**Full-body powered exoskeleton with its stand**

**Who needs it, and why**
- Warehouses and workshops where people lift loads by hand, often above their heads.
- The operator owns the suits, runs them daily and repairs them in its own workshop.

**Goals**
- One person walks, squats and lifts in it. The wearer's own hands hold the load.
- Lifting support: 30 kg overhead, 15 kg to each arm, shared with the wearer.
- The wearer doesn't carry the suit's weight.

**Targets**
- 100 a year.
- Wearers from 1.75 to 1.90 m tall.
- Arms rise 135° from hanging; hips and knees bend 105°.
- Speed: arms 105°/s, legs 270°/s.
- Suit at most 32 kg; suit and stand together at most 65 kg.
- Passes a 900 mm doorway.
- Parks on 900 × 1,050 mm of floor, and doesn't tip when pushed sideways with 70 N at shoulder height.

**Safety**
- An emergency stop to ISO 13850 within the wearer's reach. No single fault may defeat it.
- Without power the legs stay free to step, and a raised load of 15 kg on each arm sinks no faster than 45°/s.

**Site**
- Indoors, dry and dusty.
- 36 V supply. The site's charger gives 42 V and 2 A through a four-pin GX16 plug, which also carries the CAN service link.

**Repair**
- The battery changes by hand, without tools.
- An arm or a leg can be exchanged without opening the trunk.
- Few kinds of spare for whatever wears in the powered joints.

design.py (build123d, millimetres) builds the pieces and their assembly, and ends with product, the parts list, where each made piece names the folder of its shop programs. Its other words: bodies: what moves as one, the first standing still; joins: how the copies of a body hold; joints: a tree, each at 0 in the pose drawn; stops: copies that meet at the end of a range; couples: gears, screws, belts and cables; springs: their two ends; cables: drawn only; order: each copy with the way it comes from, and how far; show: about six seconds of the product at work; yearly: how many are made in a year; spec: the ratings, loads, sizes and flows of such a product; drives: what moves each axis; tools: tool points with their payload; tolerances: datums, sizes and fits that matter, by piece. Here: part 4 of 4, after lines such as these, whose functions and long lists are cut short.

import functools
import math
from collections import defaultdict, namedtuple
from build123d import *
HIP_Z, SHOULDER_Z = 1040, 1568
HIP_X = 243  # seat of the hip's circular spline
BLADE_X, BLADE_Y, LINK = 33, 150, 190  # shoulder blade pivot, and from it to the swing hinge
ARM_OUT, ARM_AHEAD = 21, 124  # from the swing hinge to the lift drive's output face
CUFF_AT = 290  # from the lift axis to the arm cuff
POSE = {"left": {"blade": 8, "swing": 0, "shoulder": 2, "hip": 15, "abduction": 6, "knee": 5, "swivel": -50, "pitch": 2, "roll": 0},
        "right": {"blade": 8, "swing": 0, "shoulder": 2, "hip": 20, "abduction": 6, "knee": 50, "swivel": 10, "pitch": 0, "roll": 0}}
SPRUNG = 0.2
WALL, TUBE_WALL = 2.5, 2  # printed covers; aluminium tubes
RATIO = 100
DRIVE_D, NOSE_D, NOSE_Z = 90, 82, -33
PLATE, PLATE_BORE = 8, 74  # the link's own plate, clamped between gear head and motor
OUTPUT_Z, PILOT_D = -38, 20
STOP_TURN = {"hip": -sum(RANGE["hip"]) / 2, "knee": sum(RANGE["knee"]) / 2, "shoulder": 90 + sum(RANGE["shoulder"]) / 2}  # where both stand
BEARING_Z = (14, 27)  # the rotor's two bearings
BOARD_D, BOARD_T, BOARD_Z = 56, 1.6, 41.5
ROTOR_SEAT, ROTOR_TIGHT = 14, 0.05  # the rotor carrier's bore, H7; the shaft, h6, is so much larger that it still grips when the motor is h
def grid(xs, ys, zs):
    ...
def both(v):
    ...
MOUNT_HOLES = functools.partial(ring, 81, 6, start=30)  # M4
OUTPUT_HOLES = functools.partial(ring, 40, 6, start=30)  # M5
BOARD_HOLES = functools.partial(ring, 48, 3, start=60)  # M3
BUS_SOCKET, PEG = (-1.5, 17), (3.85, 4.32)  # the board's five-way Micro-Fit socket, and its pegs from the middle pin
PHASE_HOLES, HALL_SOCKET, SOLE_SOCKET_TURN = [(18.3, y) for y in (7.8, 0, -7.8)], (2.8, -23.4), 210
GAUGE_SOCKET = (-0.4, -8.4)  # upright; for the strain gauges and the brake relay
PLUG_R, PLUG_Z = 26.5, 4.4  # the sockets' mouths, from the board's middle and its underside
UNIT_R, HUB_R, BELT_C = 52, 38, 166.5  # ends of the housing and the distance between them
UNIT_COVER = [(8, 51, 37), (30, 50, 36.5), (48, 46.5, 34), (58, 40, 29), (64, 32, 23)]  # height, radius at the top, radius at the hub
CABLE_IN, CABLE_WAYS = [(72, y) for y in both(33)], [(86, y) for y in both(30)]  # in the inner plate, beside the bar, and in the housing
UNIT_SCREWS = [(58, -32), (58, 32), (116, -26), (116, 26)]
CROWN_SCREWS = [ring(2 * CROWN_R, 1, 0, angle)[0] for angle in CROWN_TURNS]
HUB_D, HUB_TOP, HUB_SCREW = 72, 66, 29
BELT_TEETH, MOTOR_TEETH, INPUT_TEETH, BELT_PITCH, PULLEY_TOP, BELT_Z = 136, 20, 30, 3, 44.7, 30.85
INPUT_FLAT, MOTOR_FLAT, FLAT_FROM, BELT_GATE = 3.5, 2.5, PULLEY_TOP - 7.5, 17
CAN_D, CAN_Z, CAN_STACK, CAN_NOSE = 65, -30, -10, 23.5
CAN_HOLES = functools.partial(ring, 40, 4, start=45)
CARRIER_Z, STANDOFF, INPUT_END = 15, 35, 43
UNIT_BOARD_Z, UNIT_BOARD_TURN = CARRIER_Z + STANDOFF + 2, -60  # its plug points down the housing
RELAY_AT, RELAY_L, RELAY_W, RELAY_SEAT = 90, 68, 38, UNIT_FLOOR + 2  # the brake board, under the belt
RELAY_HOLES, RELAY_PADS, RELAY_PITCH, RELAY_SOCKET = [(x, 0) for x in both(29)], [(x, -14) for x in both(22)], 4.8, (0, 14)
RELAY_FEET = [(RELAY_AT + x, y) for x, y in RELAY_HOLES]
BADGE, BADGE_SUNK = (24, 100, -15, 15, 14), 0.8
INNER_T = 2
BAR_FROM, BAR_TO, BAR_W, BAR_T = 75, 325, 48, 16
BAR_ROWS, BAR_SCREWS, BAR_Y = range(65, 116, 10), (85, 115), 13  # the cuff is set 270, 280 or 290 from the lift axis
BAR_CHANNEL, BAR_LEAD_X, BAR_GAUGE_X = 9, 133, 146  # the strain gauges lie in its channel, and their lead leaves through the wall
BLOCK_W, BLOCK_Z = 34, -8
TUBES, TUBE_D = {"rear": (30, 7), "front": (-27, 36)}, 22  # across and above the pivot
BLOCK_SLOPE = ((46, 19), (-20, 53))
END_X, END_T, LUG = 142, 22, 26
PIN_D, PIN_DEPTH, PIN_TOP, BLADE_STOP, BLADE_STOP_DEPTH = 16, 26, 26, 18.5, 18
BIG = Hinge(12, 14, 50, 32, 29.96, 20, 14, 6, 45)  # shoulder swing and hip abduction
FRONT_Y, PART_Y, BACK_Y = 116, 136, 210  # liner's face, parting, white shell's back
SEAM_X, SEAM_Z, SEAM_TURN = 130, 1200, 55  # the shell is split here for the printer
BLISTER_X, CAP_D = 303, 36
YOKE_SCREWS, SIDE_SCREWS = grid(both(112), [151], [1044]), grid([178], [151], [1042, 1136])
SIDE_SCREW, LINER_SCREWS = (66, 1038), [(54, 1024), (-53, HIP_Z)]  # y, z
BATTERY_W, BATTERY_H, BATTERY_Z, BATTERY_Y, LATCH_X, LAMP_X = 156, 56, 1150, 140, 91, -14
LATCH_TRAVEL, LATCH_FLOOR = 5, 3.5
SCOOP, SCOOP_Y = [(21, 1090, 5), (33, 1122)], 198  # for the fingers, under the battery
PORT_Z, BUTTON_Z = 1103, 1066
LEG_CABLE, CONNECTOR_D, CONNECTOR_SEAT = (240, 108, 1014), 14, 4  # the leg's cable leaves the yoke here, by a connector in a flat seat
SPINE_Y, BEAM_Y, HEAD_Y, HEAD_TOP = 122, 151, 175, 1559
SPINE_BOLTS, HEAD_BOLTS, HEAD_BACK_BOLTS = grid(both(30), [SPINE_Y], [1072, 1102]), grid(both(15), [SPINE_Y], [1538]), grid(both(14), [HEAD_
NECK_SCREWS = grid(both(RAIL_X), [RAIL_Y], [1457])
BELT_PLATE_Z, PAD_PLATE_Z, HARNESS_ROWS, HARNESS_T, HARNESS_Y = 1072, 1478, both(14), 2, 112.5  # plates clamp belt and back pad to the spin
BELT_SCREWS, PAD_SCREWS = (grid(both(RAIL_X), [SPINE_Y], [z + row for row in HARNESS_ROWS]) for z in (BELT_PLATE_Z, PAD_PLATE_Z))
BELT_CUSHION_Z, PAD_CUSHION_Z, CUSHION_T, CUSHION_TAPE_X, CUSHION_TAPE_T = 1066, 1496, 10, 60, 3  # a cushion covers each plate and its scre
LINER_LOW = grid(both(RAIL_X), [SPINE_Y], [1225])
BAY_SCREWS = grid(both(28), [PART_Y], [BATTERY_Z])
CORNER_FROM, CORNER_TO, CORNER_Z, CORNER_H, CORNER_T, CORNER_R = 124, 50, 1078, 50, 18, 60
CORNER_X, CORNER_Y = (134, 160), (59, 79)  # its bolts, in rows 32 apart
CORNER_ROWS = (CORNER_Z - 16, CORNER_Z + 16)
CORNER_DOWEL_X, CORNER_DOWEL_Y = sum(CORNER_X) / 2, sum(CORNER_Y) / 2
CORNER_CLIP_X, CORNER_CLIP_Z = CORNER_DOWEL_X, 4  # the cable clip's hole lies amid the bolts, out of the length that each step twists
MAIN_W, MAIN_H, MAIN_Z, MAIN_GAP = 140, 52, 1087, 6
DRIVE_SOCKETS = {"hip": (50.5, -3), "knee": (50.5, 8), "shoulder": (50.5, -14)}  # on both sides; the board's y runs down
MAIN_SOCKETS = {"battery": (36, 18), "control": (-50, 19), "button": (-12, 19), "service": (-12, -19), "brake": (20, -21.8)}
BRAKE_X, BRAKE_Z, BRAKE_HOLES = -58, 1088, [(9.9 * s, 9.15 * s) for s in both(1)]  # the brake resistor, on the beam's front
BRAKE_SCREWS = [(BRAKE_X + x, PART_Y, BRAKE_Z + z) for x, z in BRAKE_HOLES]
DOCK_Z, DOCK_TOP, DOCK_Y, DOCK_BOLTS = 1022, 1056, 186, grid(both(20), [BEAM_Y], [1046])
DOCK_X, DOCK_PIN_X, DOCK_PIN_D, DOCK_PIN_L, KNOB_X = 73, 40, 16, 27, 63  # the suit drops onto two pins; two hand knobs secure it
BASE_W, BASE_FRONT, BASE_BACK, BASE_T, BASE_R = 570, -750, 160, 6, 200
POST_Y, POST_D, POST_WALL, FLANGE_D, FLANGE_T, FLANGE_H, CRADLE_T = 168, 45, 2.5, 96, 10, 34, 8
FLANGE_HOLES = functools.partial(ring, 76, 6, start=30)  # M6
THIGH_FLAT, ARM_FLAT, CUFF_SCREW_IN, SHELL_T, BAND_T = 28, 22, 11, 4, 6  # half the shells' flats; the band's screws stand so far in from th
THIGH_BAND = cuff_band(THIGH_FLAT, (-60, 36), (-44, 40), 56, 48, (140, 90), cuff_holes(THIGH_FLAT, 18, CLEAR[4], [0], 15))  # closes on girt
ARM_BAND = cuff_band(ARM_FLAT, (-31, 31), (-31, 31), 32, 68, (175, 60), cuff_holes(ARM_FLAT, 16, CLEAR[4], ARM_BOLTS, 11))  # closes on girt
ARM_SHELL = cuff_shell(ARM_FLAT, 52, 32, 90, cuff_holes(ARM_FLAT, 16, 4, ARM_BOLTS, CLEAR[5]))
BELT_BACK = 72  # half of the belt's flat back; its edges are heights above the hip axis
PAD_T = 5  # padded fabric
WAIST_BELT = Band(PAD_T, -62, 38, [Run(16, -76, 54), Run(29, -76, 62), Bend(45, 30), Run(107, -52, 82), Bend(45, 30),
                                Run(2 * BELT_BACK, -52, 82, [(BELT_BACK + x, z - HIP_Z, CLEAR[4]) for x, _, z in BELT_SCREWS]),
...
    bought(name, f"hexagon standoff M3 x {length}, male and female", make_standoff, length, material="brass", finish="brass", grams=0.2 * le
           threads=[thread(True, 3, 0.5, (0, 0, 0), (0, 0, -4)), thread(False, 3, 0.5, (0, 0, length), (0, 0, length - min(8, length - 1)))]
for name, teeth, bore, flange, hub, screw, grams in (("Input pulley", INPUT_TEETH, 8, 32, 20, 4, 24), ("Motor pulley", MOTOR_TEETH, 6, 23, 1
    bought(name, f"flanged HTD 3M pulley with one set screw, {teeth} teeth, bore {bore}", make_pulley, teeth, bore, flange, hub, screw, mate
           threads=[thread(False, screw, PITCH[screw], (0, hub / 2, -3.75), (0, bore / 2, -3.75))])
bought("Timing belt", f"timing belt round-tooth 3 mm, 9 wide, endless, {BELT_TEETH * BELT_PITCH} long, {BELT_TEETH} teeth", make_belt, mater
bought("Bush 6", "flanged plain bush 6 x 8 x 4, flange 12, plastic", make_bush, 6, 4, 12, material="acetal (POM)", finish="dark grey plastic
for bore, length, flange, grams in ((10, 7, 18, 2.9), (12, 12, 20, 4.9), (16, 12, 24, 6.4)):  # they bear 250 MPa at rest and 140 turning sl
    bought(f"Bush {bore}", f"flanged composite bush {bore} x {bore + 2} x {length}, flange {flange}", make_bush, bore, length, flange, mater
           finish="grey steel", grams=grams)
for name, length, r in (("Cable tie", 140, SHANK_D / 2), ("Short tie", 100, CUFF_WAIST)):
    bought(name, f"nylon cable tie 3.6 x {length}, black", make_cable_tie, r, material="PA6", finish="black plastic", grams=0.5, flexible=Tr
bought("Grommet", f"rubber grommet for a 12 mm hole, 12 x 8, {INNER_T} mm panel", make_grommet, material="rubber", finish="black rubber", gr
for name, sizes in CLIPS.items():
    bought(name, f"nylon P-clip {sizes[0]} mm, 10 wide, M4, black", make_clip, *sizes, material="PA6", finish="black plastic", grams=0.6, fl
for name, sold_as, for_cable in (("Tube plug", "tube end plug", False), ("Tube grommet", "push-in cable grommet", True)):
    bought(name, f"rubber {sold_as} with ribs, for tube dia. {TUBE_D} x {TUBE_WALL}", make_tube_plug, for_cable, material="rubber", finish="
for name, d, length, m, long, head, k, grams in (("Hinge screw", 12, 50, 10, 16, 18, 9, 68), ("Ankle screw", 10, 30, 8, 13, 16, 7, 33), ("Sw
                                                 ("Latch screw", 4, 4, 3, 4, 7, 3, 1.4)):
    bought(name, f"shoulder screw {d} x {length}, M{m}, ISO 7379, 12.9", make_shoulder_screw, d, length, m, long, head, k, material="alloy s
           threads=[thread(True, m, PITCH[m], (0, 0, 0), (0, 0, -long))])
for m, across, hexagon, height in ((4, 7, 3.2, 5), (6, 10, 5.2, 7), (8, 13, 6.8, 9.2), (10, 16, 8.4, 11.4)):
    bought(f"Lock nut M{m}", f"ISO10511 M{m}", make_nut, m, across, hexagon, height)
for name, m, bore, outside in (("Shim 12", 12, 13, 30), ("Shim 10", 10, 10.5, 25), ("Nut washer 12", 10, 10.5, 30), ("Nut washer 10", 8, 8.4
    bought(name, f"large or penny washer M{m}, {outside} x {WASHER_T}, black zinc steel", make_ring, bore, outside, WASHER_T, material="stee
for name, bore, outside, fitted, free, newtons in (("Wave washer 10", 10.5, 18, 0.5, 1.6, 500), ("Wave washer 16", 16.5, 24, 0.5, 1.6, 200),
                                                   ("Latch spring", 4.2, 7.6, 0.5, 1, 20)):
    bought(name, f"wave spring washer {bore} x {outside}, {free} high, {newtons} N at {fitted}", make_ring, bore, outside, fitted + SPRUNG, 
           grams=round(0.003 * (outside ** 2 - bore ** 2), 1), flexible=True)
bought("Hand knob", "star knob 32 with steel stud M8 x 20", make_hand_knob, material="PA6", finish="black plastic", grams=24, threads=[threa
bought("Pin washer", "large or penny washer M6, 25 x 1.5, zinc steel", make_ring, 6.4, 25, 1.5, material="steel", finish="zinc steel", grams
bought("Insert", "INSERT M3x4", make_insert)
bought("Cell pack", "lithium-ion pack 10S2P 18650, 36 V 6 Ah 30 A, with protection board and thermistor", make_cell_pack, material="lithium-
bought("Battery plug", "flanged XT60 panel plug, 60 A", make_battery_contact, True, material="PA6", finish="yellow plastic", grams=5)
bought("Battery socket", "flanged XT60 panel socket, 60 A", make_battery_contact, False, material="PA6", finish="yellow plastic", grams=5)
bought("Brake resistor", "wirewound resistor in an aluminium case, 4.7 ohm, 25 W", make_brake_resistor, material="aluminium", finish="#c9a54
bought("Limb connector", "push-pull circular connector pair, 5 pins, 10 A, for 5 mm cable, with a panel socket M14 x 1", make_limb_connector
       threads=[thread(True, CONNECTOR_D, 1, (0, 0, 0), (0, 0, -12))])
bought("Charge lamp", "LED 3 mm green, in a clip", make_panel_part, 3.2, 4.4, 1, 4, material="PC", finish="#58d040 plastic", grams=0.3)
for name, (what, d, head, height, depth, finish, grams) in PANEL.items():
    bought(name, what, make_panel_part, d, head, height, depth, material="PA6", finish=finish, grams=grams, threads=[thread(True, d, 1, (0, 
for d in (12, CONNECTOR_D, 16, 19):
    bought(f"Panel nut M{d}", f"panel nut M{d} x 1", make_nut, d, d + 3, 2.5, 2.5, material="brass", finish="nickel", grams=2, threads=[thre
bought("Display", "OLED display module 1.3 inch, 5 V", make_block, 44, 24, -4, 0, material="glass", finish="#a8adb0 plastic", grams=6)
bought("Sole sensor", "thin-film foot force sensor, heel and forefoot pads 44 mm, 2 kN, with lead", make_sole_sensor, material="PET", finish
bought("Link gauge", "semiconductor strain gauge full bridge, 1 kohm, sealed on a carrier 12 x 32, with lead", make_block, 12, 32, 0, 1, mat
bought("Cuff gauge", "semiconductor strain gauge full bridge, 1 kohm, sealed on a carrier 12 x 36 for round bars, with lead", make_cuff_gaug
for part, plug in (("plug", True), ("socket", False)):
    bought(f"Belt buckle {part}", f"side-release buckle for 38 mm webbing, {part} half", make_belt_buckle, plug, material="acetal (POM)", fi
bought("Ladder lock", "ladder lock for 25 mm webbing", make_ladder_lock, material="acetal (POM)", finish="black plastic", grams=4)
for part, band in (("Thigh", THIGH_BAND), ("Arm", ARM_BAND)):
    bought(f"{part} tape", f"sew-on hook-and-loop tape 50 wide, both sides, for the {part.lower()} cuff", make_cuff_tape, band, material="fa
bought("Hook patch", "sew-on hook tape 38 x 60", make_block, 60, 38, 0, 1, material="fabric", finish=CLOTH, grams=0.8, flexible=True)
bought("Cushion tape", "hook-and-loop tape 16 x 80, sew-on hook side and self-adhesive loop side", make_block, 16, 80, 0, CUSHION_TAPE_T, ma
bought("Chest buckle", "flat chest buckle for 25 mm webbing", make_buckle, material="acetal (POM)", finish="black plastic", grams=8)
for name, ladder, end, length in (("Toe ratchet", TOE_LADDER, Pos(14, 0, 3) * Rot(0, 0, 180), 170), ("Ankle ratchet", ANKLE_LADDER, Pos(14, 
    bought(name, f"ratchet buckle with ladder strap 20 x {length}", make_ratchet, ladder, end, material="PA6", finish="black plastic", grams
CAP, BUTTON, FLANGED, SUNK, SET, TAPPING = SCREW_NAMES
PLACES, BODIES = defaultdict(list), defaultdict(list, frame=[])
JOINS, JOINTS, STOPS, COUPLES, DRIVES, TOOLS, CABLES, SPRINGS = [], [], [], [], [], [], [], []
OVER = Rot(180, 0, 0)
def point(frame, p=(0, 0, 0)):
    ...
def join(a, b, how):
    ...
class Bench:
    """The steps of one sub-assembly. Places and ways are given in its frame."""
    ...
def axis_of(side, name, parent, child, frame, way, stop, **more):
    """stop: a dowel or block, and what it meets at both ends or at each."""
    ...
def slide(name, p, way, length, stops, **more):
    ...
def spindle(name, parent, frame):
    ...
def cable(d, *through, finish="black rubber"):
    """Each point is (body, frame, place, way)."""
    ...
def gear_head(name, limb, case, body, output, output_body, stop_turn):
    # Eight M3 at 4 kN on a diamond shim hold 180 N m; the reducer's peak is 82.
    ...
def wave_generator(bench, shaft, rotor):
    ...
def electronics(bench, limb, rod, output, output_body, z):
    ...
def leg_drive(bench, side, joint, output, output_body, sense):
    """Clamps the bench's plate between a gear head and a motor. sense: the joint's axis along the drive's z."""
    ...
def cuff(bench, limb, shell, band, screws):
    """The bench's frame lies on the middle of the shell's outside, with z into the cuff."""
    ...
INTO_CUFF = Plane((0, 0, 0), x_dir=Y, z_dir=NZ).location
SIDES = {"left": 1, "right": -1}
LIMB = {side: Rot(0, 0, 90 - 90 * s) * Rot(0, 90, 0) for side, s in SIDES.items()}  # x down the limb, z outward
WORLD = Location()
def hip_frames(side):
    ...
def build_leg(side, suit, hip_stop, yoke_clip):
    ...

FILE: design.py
def build_arm(side, suit, blade_dowel):
    s, pose, limb = SIDES[side], POSE[side], LIMB[side]
    link_body, swing_body, arm_body, input_body, rotor = (f"{side} {part}" for part in ("shoulder link", "shoulder arm", "upper arm", "shoulder input", "shoulder rotor"))
    pivot = Pos(s * BLADE_X, BLADE_Y, SHOULDER_Z)
    link = pivot * Rot(0, 0, -s * pose["blade"])
    hinge = link * Pos(s * LINK, 0, 0)
    swing = hinge * Rot(0, 0, s * (pose["blade"] + pose["swing"]))
    lift = swing * Pos(s * (ARM_OUT - OUTPUT_Z), -ARM_AHEAD, 0)
    unit, output, handed, out = lift * Rot(-pose["shoulder"], 0, 0) * limb, lift * limb, Rot(0, 90 - 90 * s, 0), (s, 0, 0)

    # twin-tube link
    tubes, end = Bench(link_body, link, link_body), Bench(f"{side} link end", link, link_body)
    block = tubes.put("Link block")
    blade_bush, _ = tubes.bushes(16, block, BLOCK_Z, PIN_TOP)
    end_block = end.put("End block", Pos(s * (END_X + END_T / 2), 0, 0))
    lug = end.on(hinge).put("Swing lug", handed, out)
    end.dowels(5, 16, grid([s * (LINK - LUG + 8)], LUG_DOWELS, [0]), (-s, 0, 0), lug)
    end.screws(CAP, 6, 35, [(s * END_X, y, z) for _, y, z in LUG_BOLTS], (-s, 0, 0))
    swing_bush, _ = end.on(hinge).bushes(12, lug, -BIG.lug / 2, BIG.lug / 2)
    laid = {}
    for which, (y, z) in reversed(TUBES.items()):
        tube = laid[which] = tubes.put("Link tube", Pos(0, y, z) * Rot(0, s * 90, 0), out)
        ferrule = tubes.put("Ferrule", Pos(s * BLOCK_W / 2, y, z) * Rot(0, s * 90, 0), out, 200)
        join(tube, block, "glue"), join(tube, end_block, "glue"), join(tube, ferrule, "glue")
    tubes.fit(end, out)
    for x, way, mouth in ((-BLOCK_W / 2, -s, ("Tube grommet", "press")), (END_X + END_T, s, ("Connector bush", "glue"))):  # the rear tube is shut; the front one carries the cable
        for which, (kind, how) in (("rear", ("Tube plug", "press")), ("front", mouth)):
            join(tubes.many(kind, [(s * x, *TUBES[which])], (way, 0, 0), path=[(14 * way, 0, 0), (0, 50, 0) if which == "rear" else (0, 0, 50)])[0], laid[which], how)
    tubes.many("Limb connector", [(s * (END_X + END_T + 2), *TUBES["front"])], out)
    for (y, z), way in zip(TUBES.values(), (1, -1)):
        tubes.screws(SET, 5, 5, [(x, y + way * (TUBE_D / 2 + 5), z) for x in (0, s * (END_X + END_T / 2))], (0, way, 0))

    # the unit: gear head, input shaft, motor and belt
    box = Bench(arm_body, unit, arm_body)
    housing = box.put("Shoulder housing")
    for grommet in box.many("Grommet", at(CABLE_WAYS, INNER_T), Z):
        join(grommet, housing, "snap")
    head, flexspline, rod, lift_stop = gear_head(f"{side} shoulder", "Arm", unit, arm_body, output, swing_body, s * STOP_TURN["shoulder"])
    drive = Bench(f"{side} shoulder input set", unit, arm_body)
    carrier = drive.put("Input carrier")
    rings = [drive.bearing("Bearing 6801", BEARING_Z[0] + z, Z, input_body, carrier) for z in (0, 5)]
    shaft = drive.put("Input shaft", body=input_body)
    generator = wave_generator(drive, shaft, input_body)
    low = unit * Pos(BELT_C, 0, 0)
    motor, spinner = Bench(f"{side} shoulder motor", low, arm_body), Bench(f"{side} shoulder rotor set", low, rotor)
    can = motor.put("Motor can")
    stator = join(motor.put("Arm motor stator", Pos(0, 0, CAN_STACK - 10), NZ), can, "glue")
    spindle_shaft = spinner.put("Motor shaft")
    magnets = join(spinner.put("Arm motor rotor", Pos(0, 0, CAN_STACK - 10)), spindle_shaft, "glue")
    small = [spinner.on(low, arm_body).bearing("Bearing 688", -4.5, Z, rotor, can)]  # each is pressed on by its inner ring, and slides into the can's adhesive
    motor.fit(spinner, NZ)
    small.append(motor.bearing("Bearing 688", CAN_NOSE - 5, Z, rotor, can))
    for inner, on in [(r, shaft) for r in rings] + [(r, spindle_shaft) for r in small]:
        join(inner, on, "press")
    box.fit(head, NZ)
    box.fit(drive)
    box.screws(CAP, 4, 20, turned(MOUNT_HOLES(CARRIER_Z), STOP_TURN["shoulder"]))
    box.many("Short standoff", at(RELAY_FEET, RELAY_SEAT), Z)
    box.put("Brake board", Pos(RELAY_AT, 0, RELAY_SEAT + MAIN_GAP) * Rot(0, 0, 90 - 90 * s))
    box.screws(BUTTON, 3, 6, at(RELAY_FEET, RELAY_SEAT + MAIN_GAP + BOARD_T))
    box.fit(motor, NZ)
    box.screws(BUTTON, 3, 12, CAN_HOLES(PLATE, x=BELT_C))
    pulleys = []
    for frame, body, kind, m, length, flat in ((unit, input_body, "Input pulley", 4, 6, INPUT_FLAT), (low, rotor, "Motor pulley", 3, 4, MOTOR_FLAT)):
        pulleys.append(box.on(frame, body).put(kind, Pos(0, 0, PULLEY_TOP)))
        box.on(frame, body).screws(SET, m, length, [(0, flat + length, PULLEY_TOP - 3.75)], Y)
    belt = box.put("Timing belt", Pos(0, 0, BELT_Z), None, in_place="wound")  # an endless belt, laid over the pulleys while the motor is slid up
    deck = box.on(unit * Rot(0, 0, UNIT_BOARD_TURN))
    deck.many("Long standoff", BOARD_HOLES(CARRIER_Z), Z)
    electronics(deck, "Arm", rod, output, swing_body, UNIT_BOARD_Z)
    box.put("Hub cap", Pos(BELT_C, 0, 0))
    box.screws(CAP, 3, 60, grid([BELT_C], both(HUB_SCREW), [HUB_TOP - 3.5]))
    cover = box.put("Shoulder cover")
    box.screws(CAP, 3, 30, at(UNIT_SCREWS, PLATE) + at(CROWN_SCREWS, CARRIER_Z), above=25)
    join(box.put("Belt lid", Pos(0, 0, UNIT_COVER[-1][0])), cover, "glue")
    join(box.put("Badge plate", Pos(0, 0, UNIT_COVER[-1][0] - BADGE_SUNK)), cover, "glue")
    plate = box.put("Inner plate", Pos(0, 0, NOSE_Z - INNER_T), NZ)
    for grommet in box.many("Grommet", at(CABLE_IN, NOSE_Z - INNER_T), NZ):
        join(grommet, plate, "snap")
    gauged = Bench(f"{side} arm bar", unit * Pos(0, 0, NOSE_Z - INNER_T), arm_body)
    join(gauged.put("Arm bar"), gauged.put("Link gauge", Pos(BAR_GAUGE_X, 0, BAR_CHANNEL - BAR_T) * OVER, NZ), "glue")
    box.fit(gauged, NZ)
    box.screws(CAP, 5, 25, grid(BAR_SCREWS, both(BAR_Y), [NOSE_Z - INNER_T - BAR_T + 5]), NZ)
    arm = box.on(swing, swing_body).put("Shoulder arm", handed, (-s, 0, 0))
    box.on(output, swing_body).screws(BUTTON, 5, 20, OUTPUT_HOLES(OUTPUT_Z - 12), NZ)
    grip = unit * Pos(CUFF_AT, 0, NOSE_Z - INNER_T - BAR_T) * INTO_CUFF
    band = cuff(box.on(grip), "Arm", ARM_SHELL, ARM_BAND, (5, 12))
    TOOLS.append({"on": band, "at": point(grip, (0, 0, 70)), "payload_kg": 15})

    suit.fit(tubes)
    wave = suit.on(pivot).put("Wave washer 16", Pos(0, 0, PIN_TOP + 1))
    suit.on(pivot).put("Pin washer", Pos(0, 0, PIN_TOP + 1.5))
    suit.on(pivot).screws(BUTTON, 6, 12, [(0, 0, PIN_TOP + 3)])
    (y0, z0), (y1, z1) = BLOCK_SLOPE
    slope = Pos(0, (y0 + y1) / 2, (z0 + z1) / 2) * Rot(-math.degrees(math.atan2(z1 - z0, y0 - y1)), 0, 0)
    join(suit.on(link, link_body).put("Block lid", slope), block, "glue")
    suit.on(swing).fit(box, [(s * 60, -30, 0), (s * 200, 0, 0)])
    swing_stop = join(suit.on(hinge, link_body).dowel(BIG.stop_d, BIG.stop_l, (s * SWING_STOP[0], SWING_STOP[1], -BIG.stop_l / 2), Z), lug, "glue")  # it stands upright, in weak retaining compound
    suit.on(swing, swing_body).pivot(BIG)

    raised = {f"{side} shoulder": 80}
    axis_of(side, "blade", "frame", link_body, pivot, (0, 0, -s), (blade_dowel, block), holds_by=[wave, blade_bush], after=raised)
    axis_of(side, "swing", link_body, swing_body, hinge, (0, 0, s), (swing_stop, arm), holds_by=[swing_bush, arm], after=raised)
    axis_of(side, "shoulder", swing_body, arm_body, lift, NX, (lift_stop, arm))
    spindle(input_body, arm_body, unit)
    spindle(rotor, arm_body, low)
    COUPLES.append({"follows": input_body, "drive": f"{side} shoulder", "ratio": -RATIO * s, "between": [generator, flexspline], "unit": True})
    COUPLES.append({"follows": rotor, "drive": input_body, "between": pulleys[::-1], "belt": belt})
    # 0.5 N m through 150 to 1 gives 51 N m; the reducer is rated 40, and 82 at the peak. The motor turns 3000 rpm on 36 V.
    DRIVES.append({"joint": f"{side} shoulder", "by": [stator, magnets], "rated": 40, "peak": 82, "speed": 120, "brake": False})

    w = lambda p, way: ("frame", WORLD, (s * p[0], p[1], p[2]), (s * way[0], way[1], way[2]))
    u, b, (ty, tz), board = (arm_body, unit), (arm_body, deck.frame), TUBES["front"], UNIT_BOARD_Z + PLUG_Z
    cable(5, w(plug_at(DRIVE_SOCKETS["shoulder"]), Y), w((72, 189, 1101), X), w((94, 164, 1092), (0.5, -1, -0.2)), w((104, 140, 1086), (0.1, -1, 0.3)), w((100, 127, 1115), (-0.3, 0, 1)), w((84, 127, 1168), (-0.7, 0, 1)), w((56, 140, 1194), (-1, 1, 0.8)),
          w((38, 160, 1215), (-0.7, 0.4, 1)), w((14, 160, 1270), (-0.2, 0, 1)), w((4, 151, 1440), Z), w((4, 150, 1560), Z), (link_body, link, (-s * 12, ty, tz), out), (link_body, link, (s * (END_X + END_T + 28), ty, tz), out),
          (link_body, link, (s * 206, ty - 22, tz + 6), (-s * 0.4, -1, 0)), (swing_body, swing, (-s * 16, -74, 20), (0, -1, -0.3)), (*u, (12, 0, -68), (1, -s * 0.3, 0)), (*u, (56, s * 24, -62), (1, s * 0.6, 0.3)),
          *[(*u, (*CABLE_IN[s > 0], z), Z) for z in (-42, -30)], (*u, (*CABLE_WAYS[s > 0], -2), Z), (*u, (76, s * 20, 38), (-1, -s * 0.4, 0.8)),
          *[(*b, (BUS_SOCKET[0], PLUG_R + away, board), NY) for away in (14, 0)])
    (x, y), relay, groove = CABLE_WAYS[s < 0], RELAY_SEAT + MAIN_GAP + BOARD_T, NOSE_Z - INNER_T - BAR_T + BAR_CHANNEL / 2
    to_driver, from_motor = [(RELAY_AT + along_unit, s * across, relay) for along_unit, across in RELAY_PADS]
    up = lambda aside: [(*u, (BELT_C - 26, -s * (6 + aside), -27), NX), (*u, (122, -s * (25 + aside), -24), (-1, -s * 0.5, 0.3)), (*u, (x + aside, y, -2), Z)]
    gauges = lambda aside: (*b, (GAUGE_SOCKET[0], GAUGE_SOCKET[1] + aside, board + 1.5), (0.3, -1, -0.8))
    cable(4, *up(1.5), (*u, (99, -s * 23, 23), (1, s * 0.6, 0)), (*u, from_motor, NZ), finish="red rubber")
    cable(4, (*u, to_driver, Z), (*u, (64, -s * 19, 32), (-0.5, -s * 0.1, 1)), (*u, (38, -s * 4 - 16, 52), (-1, s * 0.4 - 0.5, 0.3)), (*b, (PHASE_HOLES[1][0] + 2, 0, board), (-0.6, -1, 0)), finish="red rubber")
    cable(1.5, (*u, (RELAY_AT, s * RELAY_SOCKET[1], relay + 6), Z), (*u, (88, s * 17, 32), Z), (*u, (50, 0, 54), (-1, 0, 0.2)), (*b, (4, 4, board + 3), (-0.4, -1, 0)), gauges(-3))
    cable(2, (*u, (BAR_GAUGE_X - 5, 0, groove + 3.5), NX), *[(*u, (BAR_LEAD_X, -s * across, groove), (0, -s, 0)) for across in (17, 25)], (*u, (104, -s * 44, -48), NX), (*u, (82, -s * 35, -50), NX),
          *[(*u, (*CABLE_IN[s < 0], z), Z) for z in (-40, -30)], (*u, (x - 1, y - s * 2.6, -2), Z), (*u, (76, -s * 24, 38), (-1, s * 0.6, 0.8)), (*u, (46, -4, 54), (-1, 0, 0.2)), (*b, (7, 4, board + 3), (-0.4, -1, 0)), gauges(2))
    cable(2.5, *up(-2), (*u, (78, -s * 20, 38), (-1, s * 0.4, 0.8)), (*u, (40, -24, 46), (-1, -0.4, 0.1)), (*b, (30, -16, board - 4), (-0.5, -1, 0.1)), (*b, (11, -33, board - 1.4), NX), (*b, (HALL_SOCKET[0], -PLUG_R, board - 1.4), Y))


def build_stand(suit):
    stand, post = suit.on(Pos(0, POST_Y, 0)), Bench("post", Pos(0, POST_Y, 0))
    stand.put("Base plate")
    flange, tube, cradle = post.put("Post flange", Pos(0, 0, BASE_T)), post.put("Post"), post.put("Cradle", Pos(0, 0, POST_TO))
    join(flange, tube, "weld"), join(tube, cradle, "weld")  # MIG fillets
    post.many("Dock pin", grid(both(DOCK_PIN_X), [0], [DOCK_Z]), Z)
    post.screws(CAP, 8, 20, grid(both(DOCK_PIN_X), [0], [POST_TO]), NZ)
    stand.fit(post)
    for x, y, z in FLANGE_HOLES(BASE_T + FLANGE_T):
        stand.screws(CAP, 6, 16, [(x, y, z)], path=[(0, 0, 40), (10 * x, 10 * y, 0)])


def build_torso(suit):
    torso, stops = Bench("torso"), {}
    beam = torso.put("Pelvic beam")
    torso.put("Spine", way=NY)
    torso.screws(CAP, 6, 20, SPINE_BOLTS, NY, above=-6)
    head = torso.put("Spine head", way=Y)
    torso.screws(CAP, 6, 20, HEAD_BOLTS, NY, above=-6)
    torso.screws(CAP, 6, 45, HEAD_BACK_BOLTS, Y, above=-6)
    torso.put("Brake resistor", Pos(BRAKE_X, PART_Y, BRAKE_Z) * Rot(90, 0, 0), NY)
    torso.screws(BUTTON, 3, 8, BRAKE_SCREWS, NY, above=2)
    torso.put("Dock block", way=Y)
    torso.screws(CAP, 6, 30, DOCK_BOLTS, Y, above=DOCK_Y - 18 - BEAM_Y)
    for side, s in SIDES.items():
        join(torso.put("Blade pin", Pos(s * BLADE_X, BLADE_Y, SHOULDER_Z)), head, "press")
        dowel = torso.dowel(6, 24, Vector(blade_stop(s)) - Vector(0, 0, BLADE_STOP_DEPTH), Z, head)
        torso.dowels(6, 16, grid([s * CORNER_DOWEL_X], [BEAM_Y - 8], CORNER_ROWS), Y, beam)
        torso.put("Pelvic corner", Pos(0, 0, CORNER_Z) * Rot(0, 90 - 90 * s, 0), Y)
        torso.screws(CAP, 6, 30, grid([s * x for x in CORNER_X], [BEAM_Y + CORNER_T], CORNER_ROWS), Y)
        clip = torso.clip((s * CORNER_CLIP_X, BEAM_Y + CORNER_T, CORNER_Z + s * CORNER_CLIP_Z), (0, 0, -s), Y)
        case, hip = hip_frames(side)
        unit = Bench(f"{side} hip unit", case * LIMB[side])
        plate = unit.on(Pos(HIP_X if s > 0 else -HIP_X - PLATE, 0, HIP_Z) * LIMB["left"]).put("Hip plate")
        stops[side] = (dowel, leg_drive(unit, side, "hip", hip * LIMB[side], f"{side} hip link", -s), clip)
        torso.fit(unit, NY)
        torso.dowels(6, 16, grid([s * HIP_X], [CORNER_DOWEL_Y], CORNER_ROWS), (s, 0, 0), plate)
        torso.screws(CAP, 6, 30, grid([s * (HIP_X + PLATE + CORNER_T)], CORNER_Y, CORNER_ROWS), (s, 0, 0))
    torso.many("Short standoff", main_holes(BEAM_Y), Y)
    torso.put("Main board", Pos(0, BEAM_Y + MAIN_GAP, MAIN_Z) * Rot(-90, 0, 0), Y)
    torso.screws(BUTTON, 3, 6, main_holes(BEAM_Y + MAIN_GAP + BOARD_T), Y)
    bay, plug = torso.put("Battery bay", way=Y), Pos(PLUG_X, BATTERY_Y, BATTERY_Z) * Rot(-90, 0, 0)
    torso.screws(SUNK, 4, 12, BAY_SCREWS, Y, above=BATTERY_Y - PART_Y)
    for insert in torso.many("Insert", contact_screws(BATTERY_Y), Y, 90):  # melted in from the pack's side, so that mating pulls them tighter
        join(insert, bay, "press")
    for x in both(LATCH_X):
        join(torso.put("Insert", Pos(x, LEDGE_Y, BATTERY_Z) * Rot(-90, 0, 0), Y), bay, "press")  # melted in

    # liners and shells
    for side, s in SIDES.items():
        handed = lambda points: [(s * x, y, z) for x, y, z in points]
        torso.put(f"{side.title()} side liner", way=[(-s * 72, 0, 0), (0, -250, 0)])
        torso.screws(CAP, 4, 12, handed([(HIP_X, y, z) for y, z in LINER_SCREWS]), (-s, 0, 0), above=6)
        halves = Bench(f"{side} side shell")
        shell, corner = halves.put(f"{side.title()} hip shell", radial(SEAM_TURN, s).location), halves.put(f"{side.title()} corner shell", way=-radial(SEAM_TURN, s).z_dir)
        join(shell, corner, "glue")
        halves.many("Limb connector", handed([LEG_CABLE]), NZ)
        halves.many(f"Panel nut M{CONNECTOR_D}", at(handed([LEG_CABLE]), LEG_CABLE[2] + CONNECTOR_SEAT), Z, path=[(0, 0, 20), (-s * 120, -120, 0)])
        torso.fit(halves, (s, 0, 0), 220)
        torso.screws(CAP, 4, 40, handed(SIDE_SCREWS), Y, above=32)
        torso.screws(CAP, 4, 30, handed([(HIP_X + PLATE, *SIDE_SCREW)]), (s, 0, 0), above=24)
        join(torso.put("Hip cap", Pos(s * BLISTER_X, 0, HIP_Z) * LIMB[side], (s, 0, 0)), shell, "glue")
    yoke, back = Bench("yoke cover"), Bench("spine cover")
    yoke.put("Yoke shell")
    yoke.panel("Power button", (0, BACK_Y, BUTTON_Z), Y, WALL)
    yoke.panel("Service socket", (0, SCOOP_Y, PORT_Z), Y, WALL)
    torso.fit(yoke, Y)
    torso.screws(CAP, 4, 40, YOKE_SCREWS, Y, above=32)
    join(back.put("Spine shell"), back.put("Slot insert", way=NY), "glue")
    torso.fit(back, Y)
    torso.screws(CAP, 4, 12, NECK_SCREWS, Y, above=4)
    torso.put("Battery socket", plug, NY)
    torso.many("Latch screw", contact_screws(PART_Y), NY)
    torso.put("Yoke liner", way=NY, travel=250)
    torso.put("Spine liner", way=NY, travel=250)
    torso.screws(SUNK, 4, 16, LINER_LOW, NY, above=SPINE_Y - FRONT_Y)
    suit.fit(torso)
    suit.many("Hand knob", grid(both(KNOB_X), [POST_Y], [POST_TO]), NZ)

    pack = Bench("battery", body="battery")
    case = pack.put("Battery case")
    join(pack.put("Cell pack", Pos(PACK_X, BATTERY_Y + 2, BATTERY_Z) * Rot(-90, 0, 0), Y), case, "glue")
    pack.put("Battery plug", plug, NY)
    pack.screws(TAPPING, 2.9, 9.5, contact_screws(BATTERY_Y + PLUG_SUNK), NY, above=PLUG_FLANGE)
    lid = pack.put("Battery lid", way=Y)
    join(pack.many("Charge lamp", [(LAMP_X, LID_Y + 4, BATTERY_Z)], Y)[0], lid, "glue")
    pack.screws(TAPPING, 2.9, 9.5, LID_SCREWS, Y, above=1.6)
    suit.fit(pack, Y)
    for side, s in SIDES.items():
        screw = (s * LATCH_X, LEDGE_Y, BATTERY_Z)
        ledge = suit.on(Pos(*screw) * Rot(-90, 0, 0) * Rot(0, 0, -s * 90))
        latch, spring, pin = ledge.put("Battery latch", body=f"{side} latch"), ledge.put("Latch spring", Pos(0, 0, LATCH_FLOOR - SPRUNG)), ledge.put("Latch screw")
        slide(f"{side} latch", screw, (s, 0, 0), LATCH_TRAVEL, [(pin, latch)] * 2, holds_by=[spring, latch])
    slide("battery", (0, BATTERY_Y, BATTERY_Z), Y, BACK_Y - BATTERY_Y, [(bay, case)], comes_out=True, holds_by=[latch, case], after={f"{side} latch": LATCH_TRAVEL for side in SIDES})
    w, inside = (lambda p, way: ("frame", WORLD, p, way)), (lambda p, way: ("battery", WORLD, p, way))
    for z, finish in ((4, "red rubber"), (-4, "black rubber")):
        cable(3, inside((PLUG_X, BATTERY_Y + 11, BATTERY_Z + z), Y), inside((PLUG_X, 170, BATTERY_Z + 1.5 * z), Y), inside((62, 190, BATTERY_Z + 3 * z), (-1, 1, 0)), finish=finish)
        cable(1, *[inside((x, y, BATTERY_Z + z / 8), way) for x, y, way in ((LAMP_X - 1, LID_Y + 0.7, NX), (-60, LID_Y + 0.7, NX), (-67, 201, NY))], finish=finish)
        aside = z / 2
        cable(3.5, w((PLUG_X + 4, 127, BATTERY_Z + z), X), w((90 + z, 127, 1130), NZ), w((88 + aside, 127, 1100), NZ), w((88 + aside, 142, 1068), (0.2, 1, -0.2)), w((66, 192, 1066 + aside), NX),
              w(Vector(plug_at(MAIN_SOCKETS["battery"])) - Vector(z, 0, 0), NY), finish=finish)
    for y, z, socket in ((192, BUTTON_Z, "button"), (SCOOP_Y - 12, PORT_Z, "service")):
        cable(3, w((0, y, z), NY), w(Vector(plug_at(MAIN_SOCKETS[socket])) - Vector(0, 10, 0), NY))
    cable(4, w((BRAKE_X, 129, BRAKE_Z - 14), NZ), w((-76, 127, 1056), NX), w((-100, 142, 1066), Y), w((-76, 183, 1083), (1, 0.2, 0)), w((-4, 183, 1087), X), w(Vector(plug_at(MAIN_SOCKETS["brake"])) - Vector(0, 6, 0), NY))
    return stops

def build_harness(suit):
    shoulders, waist = Bench("shoulder harness"), Bench("waist harness")
    pad = shoulders.put("Back pad", Pos(0, FRONT_Y, 0) * Rot(90, 0, 0))
    start = Plane((0, FRONT_Y - PAD_T, STRAP_Z), x_dir=Z, z_dir=NY).location
    front = (start * band_places(SHOULDER_STRAP)[6]).position.Y
    chest, braces = [], []
    for side, s in SIDES.items():  # worn as braces
        strap = join(shoulders.put(f"{side.title()} shoulder strap", start, NY), pad, "sew")
        braces.append(strap)
        loops = [shoulders.put("Strap loop", start * band_places(SHOULDER_STRAP)[2] * Plane((along_strap, -s * across, -over), x_dir=way, z_dir=NZ).location, NY)
                 for along_strap, across, over, way in ((2, 116, 0, (1, s * 0.12, 0)), (45, 76, STRAP_LOOP.thickness, (0, -s, 0)), (90, 67, 0, (0, -s, 0)))]
        join(loops[0], strap, "sew"), join(loops[1], loops[0], "sew"), join(loops[2], strap, "sew")  # webbing down the strap, and two loops across it
        chest.append(join(shoulders.put("Chest strap", Plane((s * 118, front, CHEST_Z), x_dir=(-s, 0, 0), z_dir=NY).location, NY), strap, "sew"))
    buckle = shoulders.put("Chest buckle", Plane((0, front - 2, CHEST_Z), x_dir=X, z_dir=NY).location, NY)
    join(buckle, chest[0], "sew"), join(buckle, chest[1], "sew")
    join(shoulders.put("Strap tail", Plane((-38, front - 2, CHEST_Z + 8), x_dir=(-0.12, 0, -1), z_dir=NY).location, NY), chest[1], "sew")
    hand = start * band_places(SHOULDER_STRAP)[4] * Plane((*CONTROL_AT, 0), x_dir=NY, z_dir=NZ).location
    control, face = Bench("hand control", hand), Bench("hand control face", hand)
    control.put("Control case")
    lid = face.put("Control lid", Pos(0, 0, REMOTE_T))
    join(face.put("Display", Pos(0, DISPLAY_Y, REMOTE_T), NZ), lid, "glue")
    for key, p in REMOTE_KEYS.items():
        face.panel(f"{key.title()} button", (*p, REMOTE_T + 4), Z, 4)
    control.fit(face)
    control.screws(TAPPING, 2.9, 9.5, at(REMOTE_SCREWS, REMOTE_T), above=1.6)
    shoulders.on(hand).fit(control)
    shoulders.on(hand).screws(TAPPING, 2.9, 13, grid([0], CONTROL_FEET, [1 - PAD_T]), NZ)
    suit.fit(shoulders, NY, 300)
    suit.harness_plate(PAD_PLATE_Z, PAD_SCREWS, pad, PAD_CUSHION_Z)
    w = lambda p, way: ("frame", WORLD, p, way)
    for x, y in REMOTE_KEYS.values():
        cable(2, ("frame", hand, (x, DISPLAY_Y - 6, REMOTE_T - 4), (0, -1, -1)), ("frame", hand, (x, y + 5, 12), NY))
    cable(5, ("frame", hand, (-10, DISPLAY_Y + 6, REMOTE_T - 5), (0, 1, -0.5)), ("frame", hand, (-10, 46, 14), Y), w((-48, 30, 1490), (0.2, 0.1, 1)), w((-14, 70, 1600), (0.2, 0.7, 0.7)), w((0, 128, 1612), (0, 1, -0.3)), w((0, 155, 1560), NZ), w((0, 156, 1440), NZ),
          w((-12, 167, 1270), (-0.2, 0, -1)), w((-36, 166, 1212), (-0.7, -0.4, -1)), w((-52, 138, 1192), (-0.6, -1, -0.6)), w((-72, 127, 1150), (-0.3, 0, -1)), w((-84, 128, 1095), NZ), w((-88, 146, 1068), (0, 1, -0.2)), w((-70, 181, 1066), X), w(Vector(plug_at(MAIN_SOCKETS["control"])) - Vector(0, 8, 0), NY))

    middle = Plane((-BELT_BACK, FRONT_Y, HIP_Z), x_dir=X, z_dir=NY).location
    places = [middle * band_places(WAIST_BELT)[5].inverse() * p for p in band_places(WAIST_BELT)]
    belt = waist.put("Waist belt", places[0])
    straps, patches = [], {}
    for side, k, s in (("right", 3, 39), ("left", 7, 68)):  # they carry the seat strap; the cuff straps are set to length on their hook patches
        hanging = places[k] * Pos(s, 0, PAD_T) * Rot(0, 0, -90)
        straps.append(join(waist.put("Thigh strap", hanging, NY), belt, "sew"))
        join(waist.put("Hook patch", hanging * Pos(30, 0, THIGH_STRAP.thickness), NY), straps[-1], "sew")
        patches[side] = hanging * Pos(30, 0, THIGH_STRAP.thickness + 1)
    for k, half in ((0, "plug"), (9, "socket")):
        hanging = waist.on(places[k] * Pos(22.5, 20, PAD_T) * Rot(0, 0, -90))
        strap = join(hanging.put("Belt strap", travel=60), belt, "sew")
        join(hanging.put(f"Belt buckle {half}", Pos(205, 0, BELT_STRAP.thickness), travel=60), strap, "sew")
    for (k, s), brace in zip(((7, 44), (3, 63)), braces):
        rising = waist.on(places[k] * Plane((s, 5, 0), x_dir=Y, z_dir=NZ).location)
        strap = join(rising.put("Brace strap"), belt, "sew")
        join(join(rising.put("Ladder lock", Pos(60, 0, 9)), strap, "sew"), brace, "sew")
    seat_strap = waist.put("Seat strap", middle * band_places(SEAT_STRAP)[3].inverse(), Y)
    join(seat_strap, straps[0], "sew"), join(seat_strap, straps[1], "sew")
    return waist, belt, patches


def cuff_strap(side, suit, patch, cuff_frame):
    s = SIDES[side]
    reach = THIGH_BAND.steps[3].radius + BAND_T
    seam = cuff_frame * Plane((s * (THIGH_FLAT + reach), -41, SHELL_T + reach + THIGH_BAND.steps[2].length / 2), x_dir=Y, z_dir=(-s, 0, 0)).location * Pos(0, 0, -2)
    kind = bought(f"{side.title()} cuff strap", f"elastic webbing 38 x 300 with a loop face, {side}", make_cuff_strap, patch, seam, material="rubber threads in a polyester weave", finish=CLOTH, grams=9, flexible=True)
    SPRINGS.append({"copy": suit.put(kind, way=None, in_place="tied"), "from": ["frame", point(patch)], "to": [f"{side} thigh", point(seam, (12, 0, 2))]})


SUIT = Bench("suit")
build_stand(SUIT)
HANGERS = build_torso(SUIT)
WAIST, BELT, PATCHES = build_harness(SUIT)
CUFFS = {side: build_leg(side, SUIT, *HANGERS[side][1:]) for side in SIDES}
SUIT.fit(WAIST, [(0, -8, 0), (0, -400, 0)])
SUIT.harness_plate(BELT_PLATE_Z, BELT_SCREWS, BELT, BELT_CUSHION_Z)
for SIDE in SIDES:
    cuff_strap(SIDE, SUIT, PATCHES[SIDE], CUFFS[SIDE])
    build_arm(SIDE, SUIT, HANGERS[SIDE][0])


def depth(joint):
    return 0 if joint["on"] == "frame" else 1 + depth(next(j for j in JOINTS if j["moves"] == joint["on"]))


def posed(**angles):
    return {f"{side} {name}": (angle[k] if isinstance(angle, tuple) else angle) - POSE[side][name] for name, angle in angles.items() for k, side in enumerate(SIDES)}


def copies(kind):
    shape = MAKERS[kind]()
    return [place * shape for place in PLACES[kind]]


if __name__ == "__main__":
    assembly = Compound(children=[
        *copies("Gear housing"),  # Gear housing
        *copies("Motor housing"),  # Motor housing
        *copies("Motor cover"),  # Motor cover
        *copies("Input carrier"),  # Input carrier
        *copies("Motor can"),  # Motor can
        *copies("Swing lug"),  # Swing lug
        *copies("Arm bar"),  # Arm bar
        *copies("Link tube"),  # Link tube
        *copies("Pelvic beam"),  # Pelvic beam
        *copies("Pelvic corner"),  # Pelvic corner
        *copies("Dock block"),  # Dock block
        *copies("Hip fork"),  # Hip fork
        *copies("Thigh bar"),  # Thigh bar
        *copies("Shank head"),  # Shank head
        *copies("Shank tube"),  # Shank tube
        *copies("Cuff spacer"),  # Cuff spacer
        *copies("Hub cap"),  # Hub cap
        *copies("Link block"),  # Link block
        *copies("End block"),  # End block
        *copies("Ferrule"),  # Ferrule
        *copies("Shoulder arm"),  # Shoulder arm
        *copies("Thigh clamp"),  # Thigh clamp
        *copies("Shoulder housing"),  # Shoulder housing
        *copies("Spine head"),  # Spine head
        *copies("Output hub"),  # Output hub
        *copies("Rotor carrier"),  # Rotor carrier
        *copies("Stop block"),  # Stop block
        *copies("Thigh slider"),  # Thigh slider
        *copies("Bearing retainer"),  # Bearing retainer
        *copies("Spine"),  # Spine
        *copies("Hip plate"),  # Hip plate
        *copies("Hip crank"),  # Hip crank
        *copies("Ankle plug"),  # Ankle plug
        *copies("Ankle fork"),  # Ankle fork
        *copies("Ankle cross"),  # Ankle cross
        *copies("Foot bracket"),  # Foot bracket
        *copies("Foot plate"),  # Foot plate
        *copies("Inner plate"),  # Inner plate
        *copies("Block lid"),  # Block lid
        *copies("Arm shell"),  # Arm shell
        *copies("Thigh shell"),  # Thigh shell
        *copies("Harness plate"),  # Harness plate
        *copies("Rotor shaft"),  # Rotor shaft
        *copies("Input shaft"),  # Input shaft
        *copies("Motor shaft"),  # Motor shaft
        *copies("Blade pin"),  # Blade pin
        *copies("Dock pin"),  # Dock pin
        *copies("Magnet cup"),  # Magnet cup
        *copies("Flexspline washer"),  # Flexspline washer
        *copies("Base plate"),  # Base plate
        *copies("Post"),  # Post
        *copies("Post flange"),  # Post flange
        *copies("Cradle"),  # Cradle
        *copies("Spine shell"),  # Spine shell
        *copies("Yoke shell"),  # Yoke shell
        *copies("Left corner shell"),  # Left corner shell
        *copies("Right corner shell"),  # Right corner shell
        *copies("Left hip shell"),  # Left hip shell
        *copies("Right hip shell"),  # Right hip shell
        *copies("Thigh cover"),  # Thigh cover
        *copies("Knee cover"),  # Knee cover
        *copies("Shoulder cover"),  # Shoulder cover
        *copies("Battery lid"),  # Battery lid
        *copies("Battery latch"),  # Battery latch
        *copies("Spine liner"),  # Spine liner
        *copies("Yoke liner"),  # Yoke liner
        *copies("Left side liner"),  # Left side liner
        *copies("Right side liner"),  # Right side liner
        *copies("Thigh guard"),  # Thigh guard
        *copies("Belt lid"),  # Belt lid
        *copies("Slot insert"),  # Slot insert
        *copies("Hip cap"),  # Hip cap
        *copies("Battery bay"),  # Battery bay
        *copies("Battery case"),  # Battery case
        *copies("Control case"),  # Control case
        *copies("Control lid"),  # Control lid
        *copies("Heel cup"),  # Heel cup
        *copies("Back pad"),  # Back pad
        *copies("Waist belt"),  # Waist belt
        *copies("Belt strap"),  # Belt strap
        *copies("Brace strap"),  # Brace strap
        *copies("Seat strap"),  # Seat strap
        *copies("Thigh strap"),  # Thigh strap
        *copies("Arm band"),  # Arm band
        *copies("Thigh band"),  # Thigh band
        *copies("Toe strap"),  # Toe strap
        *copies("Ankle strap"),  # Ankle strap
        *copies("Left shoulder strap"),  # Left shoulder strap
        *copies("Right shoulder strap"),  # Right shoulder strap
        *copies("Chest strap"),  # Chest strap
        *copies("Strap tail"),  # Strap tail
        *copies("Strap loop"),  # Strap loop
        *copies("Sole"),  # Sole
        *copies("Driver board"),  # Driver board
        *copies("Main board"),  # Main board
        *copies("Brake board"),  # Brake board
        *copies("Clamp ring"),  # Clamp ring
        *copies("Stop buffer"),  # Stop buffer
        *copies("Connector bush"),  # Connector bush
        *copies("Badge plate"),  # Badge plate
        *copies("Cushion"),  # Cushion
        *copies("Circular spline"),  # Circular spline
        *copies("Flexspline"),  # Flexspline
        *copies("Wave generator"),  # Wave generator
        *copies("Friction shim"),  # Friction shim
        *copies("Roller bearing outer ring"),  # Roller bearing outer ring
        *copies("Roller bearing inner ring"),  # Roller bearing inner ring
        *copies("Bearing 6801 inner ring"),  # Bearing 6801 inner ring
        *copies("Bearing 6801 outer ring"),  # Bearing 6801 outer ring
        *copies("Bearing 688 inner ring"),  # Bearing 688 inner ring
        *copies("Bearing 688 outer ring"),  # Bearing 688 outer ring
        *copies("Leg motor stator"),  # Leg motor stator
        *copies("Leg motor rotor"),  # Leg motor rotor
        *copies("Arm motor stator"),  # Arm motor stator
        *copies("Arm motor rotor"),  # Arm motor rotor
        *copies("Lip seal"),  # Lip seal
        *copies("Key"),  # Key
        *copies("Circlip"),  # Circlip
        *copies("Leg sensor rod"),  # Leg sensor rod
        *copies("Arm sensor rod"),  # Arm sensor rod
        *copies("Angle magnet"),  # Angle magnet
        *copies("Board spacer"),  # Board spacer
        *copies("Long standoff"),  # Long standoff
        *copies("Short standoff"),  # Short standoff
        *copies("Input pulley"),  # Input pulley
        *copies("Motor pulley"),  # Motor pulley
        *copies("Timing belt"),  # Timing belt
        *copies("Bush 6"),  # Bush 6
        *copies("Bush 10"),  # Bush 10
        *copies("Bush 12"),  # Bush 12
        *copies("Bush 16"),  # Bush 16
        *copies("Cable tie"),  # Cable tie
        *copies("Short tie"),  # Short tie
        *copies("Grommet"),  # Grommet
        *copies("Cable clip"),  # Cable clip
        *copies("Lead clip"),  # Lead clip
        *copies("Tube plug"),  # Tube plug
        *copies("Tube grommet"),  # Tube grommet
        *copies("Hinge screw"),  # Hinge screw
        *copies("Ankle screw"),  # Ankle screw
        *copies("Swivel screw"),  # Swivel screw
        *copies("Latch screw"),  # Latch screw
        *copies("Lock nut M4"),  # Lock nut M4
        *copies("Lock nut M6"),  # Lock nut M6
        *copies("Lock nut M8"),  # Lock nut M8
        *copies("Lock nut M10"),  # Lock nut M10
        *copies("Shim 12"),  # Shim 12
        *copies("Shim 10"),  # Shim 10
        *copies("Nut washer 12"),  # Nut washer 12
        *copies("Nut washer 10"),  # Nut washer 10
        *copies("Wave washer 10"),  # Wave washer 10
        *copies("Wave washer 16"),  # Wave washer 16
        *copies("Bearing spring"),  # Bearing spring
        *copies("Latch spring"),  # Latch spring
        *copies("Hand knob"),  # Hand knob
        *copies("Pin washer"),  # Pin washer
        *copies("Insert"),  # Insert
        *copies("Cell pack"),  # Cell pack
        *copies("Battery plug"),  # Battery plug
        *copies("Battery socket"),  # Battery socket
        *copies("Brake resistor"),  # Brake resistor
        *copies("Limb connector"),  # Limb connector
        *copies("Charge lamp"),  # Charge lamp
        *copies("Power button"),  # Power button
        *copies("Service socket"),  # Service socket
        *copies("Stop button"),  # Stop button
        *copies("Mode button"),  # Mode button
        *copies("Panel nut M12"),  # Panel nut M12
        *copies("Panel nut M14"),  # Panel nut M14
        *copies("Panel nut M16"),  # Panel nut M16
        *copies("Panel nut M19"),  # Panel nut M19
        *copies("Display"),  # Display
        *copies("Sole sensor"),  # Sole sensor
        *copies("Link gauge"),  # Link gauge
        *copies("Cuff gauge"),  # Cuff gauge
        *copies("Belt buckle plug"),  # Belt buckle plug
        *copies("Belt buckle socket"),  # Belt buckle socket
        *copies("Ladder lock"),  # Ladder lock
        *copies("Thigh tape"),  # Thigh tape
        *copies("Arm tape"),  # Arm tape
        *copies("Hook patch"),  # Hook patch
        *copies("Cushion tape"),  # Cushion tape
        *copies("Chest buckle"),  # Chest buckle
        *copies("Toe ratchet"),  # Toe ratchet
        *copies("Ankle ratchet"),  # Ankle ratchet
        *copies("Cap screw M8x20"),  # Cap screw M8x20
        *copies("Cap screw M6x16"),  # Cap screw M6x16
        *copies("Cap screw M6x20"),  # Cap screw M6x20
        *copies("Cap screw M6x45"),  # Cap screw M6x45
        *copies("Button screw M3x8"),  # Button screw M3x8
        *copies("Cap screw M6x30"),  # Cap screw M6x30
        *copies("Dowel 6x24"),  # Dowel 6x24
        *copies("Dowel 6x16"),  # Dowel 6x16
        *copies("Button screw M4x8"),  # Button screw M4x8
        *copies("Dowel 4x10"),  # Dowel 4x10
        *copies("Dowel 5x16"),  # Dowel 5x16
        *copies("Countersunk screw M3x10"),  # Countersunk screw M3x10
        *copies("Countersunk screw M3x8"),  # Countersunk screw M3x8
        *copies("Cap screw M4x14"),  # Cap screw M4x14
        *copies("Cap screw M3x12"),  # Cap screw M3x12
        *copies("Cap screw M4x45"),  # Cap screw M4x45
        *copies("Button screw M3x6"),  # Button screw M3x6
        *copies("Countersunk screw M4x12"),  # Countersunk screw M4x12
        *copies("Cap screw M4x12"),  # Cap screw M4x12
        *copies("Cap screw M4x40"),  # Cap screw M4x40
        *copies("Cap screw M4x30"),  # Cap screw M4x30
        *copies("Countersunk screw M4x16"),  # Countersunk screw M4x16
        *copies("Tapping screw 2.9x9.5"),  # Tapping screw 2.9x9.5
        *copies("Tapping screw 2.9x13"),  # Tapping screw 2.9x13
        *copies("Flange screw M4x20"),  # Flange screw M4x20
        *copies("Button screw M5x18"),  # Button screw M5x18
        *copies("Cap screw M6x25"),  # Cap screw M6x25
        *copies("Set screw M5x5"),  # Set screw M5x5
        *copies("Cap screw M4x18"),  # Cap screw M4x18
        *copies("Button screw M8x16"),  # Button screw M8x16
        *copies("Flange screw M4x8"),  # Flange screw M4x8
        *copies("Dowel 4x28"),  # Dowel 4x28
        *copies("Countersunk screw M4x10"),  # Countersunk screw M4x10
        *copies("Flange screw M4x10"),  # Flange screw M4x10
        *copies("Flange screw M4x16"),  # Flange screw M4x16
        *copies("Button screw M4x12"),  # Button screw M4x12
        *copies("Button screw M5x14"),  # Button screw M5x14
        *copies("Button screw M6x45"),  # Button screw M6x45
        *copies("Button screw M6x35"),  # Button screw M6x35
        *copies("Button screw M6x20"),  # Button screw M6x20
        *copies("Dowel 6x45"),  # Dowel 6x45
        *copies("Left cuff strap"),  # Left cuff strap
        *copies("Cap screw M6x35"),  # Cap screw M6x35
        *copies("Cap screw M4x20"),  # Cap screw M4x20
        *copies("Button screw M3x12"),  # Button screw M3x12
        *copies("Set screw M4x6"),  # Set screw M4x6
        *copies("Set screw M3x4"),  # Set screw M3x4
        *copies("Cap screw M3x60"),  # Cap screw M3x60
        *copies("Cap screw M3x30"),  # Cap screw M3x30
        *copies("Cap screw M5x25"),  # Cap screw M5x25
        *copies("Button screw M5x20"),  # Button screw M5x20
        *copies("Button screw M5x12"),  # Button screw M5x12
        *copies("Button screw M6x12"),  # Button screw M6x12
        *copies("Right cuff strap"),  # Right cuff strap
    ])

# Supply: the pack gives 36 V, 30 A at most, through the XT60 pair and two 2.5 mm2 leads to the main board's 30 A fuse and bus switch.
# It is changed by hand, or charged in place at 42 V and 2 A through the service socket, a 3 A fuse and a diode.
# The power button feeds the logic, ahead of that switch.
# Stop: the button has two contacts, and either takes all torque away without the processor. One breaks RUN, from which alone the drivers get their gate and logic
# supply; the other opens the bus switch. The processor reads both contacts and both rails, tries each channel at every start, and won't arm if one has failed.
# Rails: 36 V bus, 30 A, to the drives; RUN, 36 V 0.5 A, to the drivers; on the main board 5 V, 0.6 A, and from it 3.3 V, 0.1 A; on each driver board, from RUN,
# 12 V, 0.6 A, for the gates and the brake relay, and from it, by a switching converter, 3.3 V, 0.25 A.
# Each drive has its own 8 A fuse and 5 mm hybrid cable (2 x 0.75 mm2, RUN and a CAN pair) from the main board to its driver board; the controller keeps each
# to 7 A and all to 28 A. Hips are reached inside the yoke, knees by a loop under it and through the thigh cover, shoulders up the spine and through the
# front tube. Each limb unplugs at its connector. The leads are threaded with their crimped contacts bare, and then get their plugs' housings.
# The red leads are the motors' phases in PTFE, soldered into the boards: 1.3 mm2 for 11 A rated and 23 A peak in the legs, 0.75 mm2 for 4.5 and 9 A in the shoulders.
# A thin lead brings in each motor's Hall sensors. The joints' angle sensors are chips on the driver boards. Each sole sensor has a 3 mm lead to its
# knee's board; the hand control, with stop button and display, has a 5 mm lead to the main board.
# Strain gauges on the wearer's side of the gears read his effort: in each arm bar for the shoulder, on each thigh slider for the knee, and on each thigh cuff's
# spacer for the hip. Their 2 mm leads go to the amplifiers on the shoulder's and the knee's boards.
# There is no fan, and the legs have no brake: without power their bridges are open and nothing loads the bus, so the wearer can step. Each shoulder has a brake
# board in its motor's leads, with a 1.5 mm lead from its driver to the relay. At a stop, a blown fuse or a pulled plug the relay drops and lays three resistors
# across the motor, and 15 kg sinks at 38 degrees a second. The brake resistor has a 4 mm lead to the main board, which lays it across the bus only above 46 V.
product = {
    "name": "Full-body powered exoskeleton on its stand",
    "yearly": 100,
    "pieces": PIECES,
    "bodies": dict(BODIES),
    "joins": JOINS,
    "joints": sorted(JOINTS, key=depth),
    "stops": STOPS,
    "couples": COUPLES,
    "drives": DRIVES,
    "tools": TOOLS,
    "springs": SPRINGS,
    "cables": CABLES,
    "order": SUIT.steps,
    "tolerances": {name: {"features": [{"at": [0, 0, (BEARING_Z[0] + 5 + BEARING_Z[1]) / 2], "d": d, "size": size}]}
                   for name, d, size in (("Rotor carrier", ROTOR_SEAT, "H7"), ("Rotor shaft", ROTOR_SEAT + ROTOR_TIGHT, "h6"))},
    "show": [
        {"move": posed(hip=(42, 0), knee=(58, 12), swivel=0, pitch=(-8, 10), shoulder=(0, 30)), "seconds": 1},
        {"move": posed(hip=(0, 42), knee=(12, 58), pitch=(10, -8), shoulder=(30, 0)), "seconds": 1},
        {"move": posed(hip=85, knee=95, abduction=12, pitch=-20, shoulder=55, swing=10), "seconds": 1.3},
        {"move": posed(hip=6, knee=6, abduction=5, pitch=0, shoulder=145, swing=20, blade=0), "seconds": 1.7},
        {"move": {joint["name"]: 0 for joint in JOINTS if "range" in joint}, "seconds": 1.3},
    ],
    # The mass is an estimate.
    "spec": {"grams": 50400, "volts": 36},
}
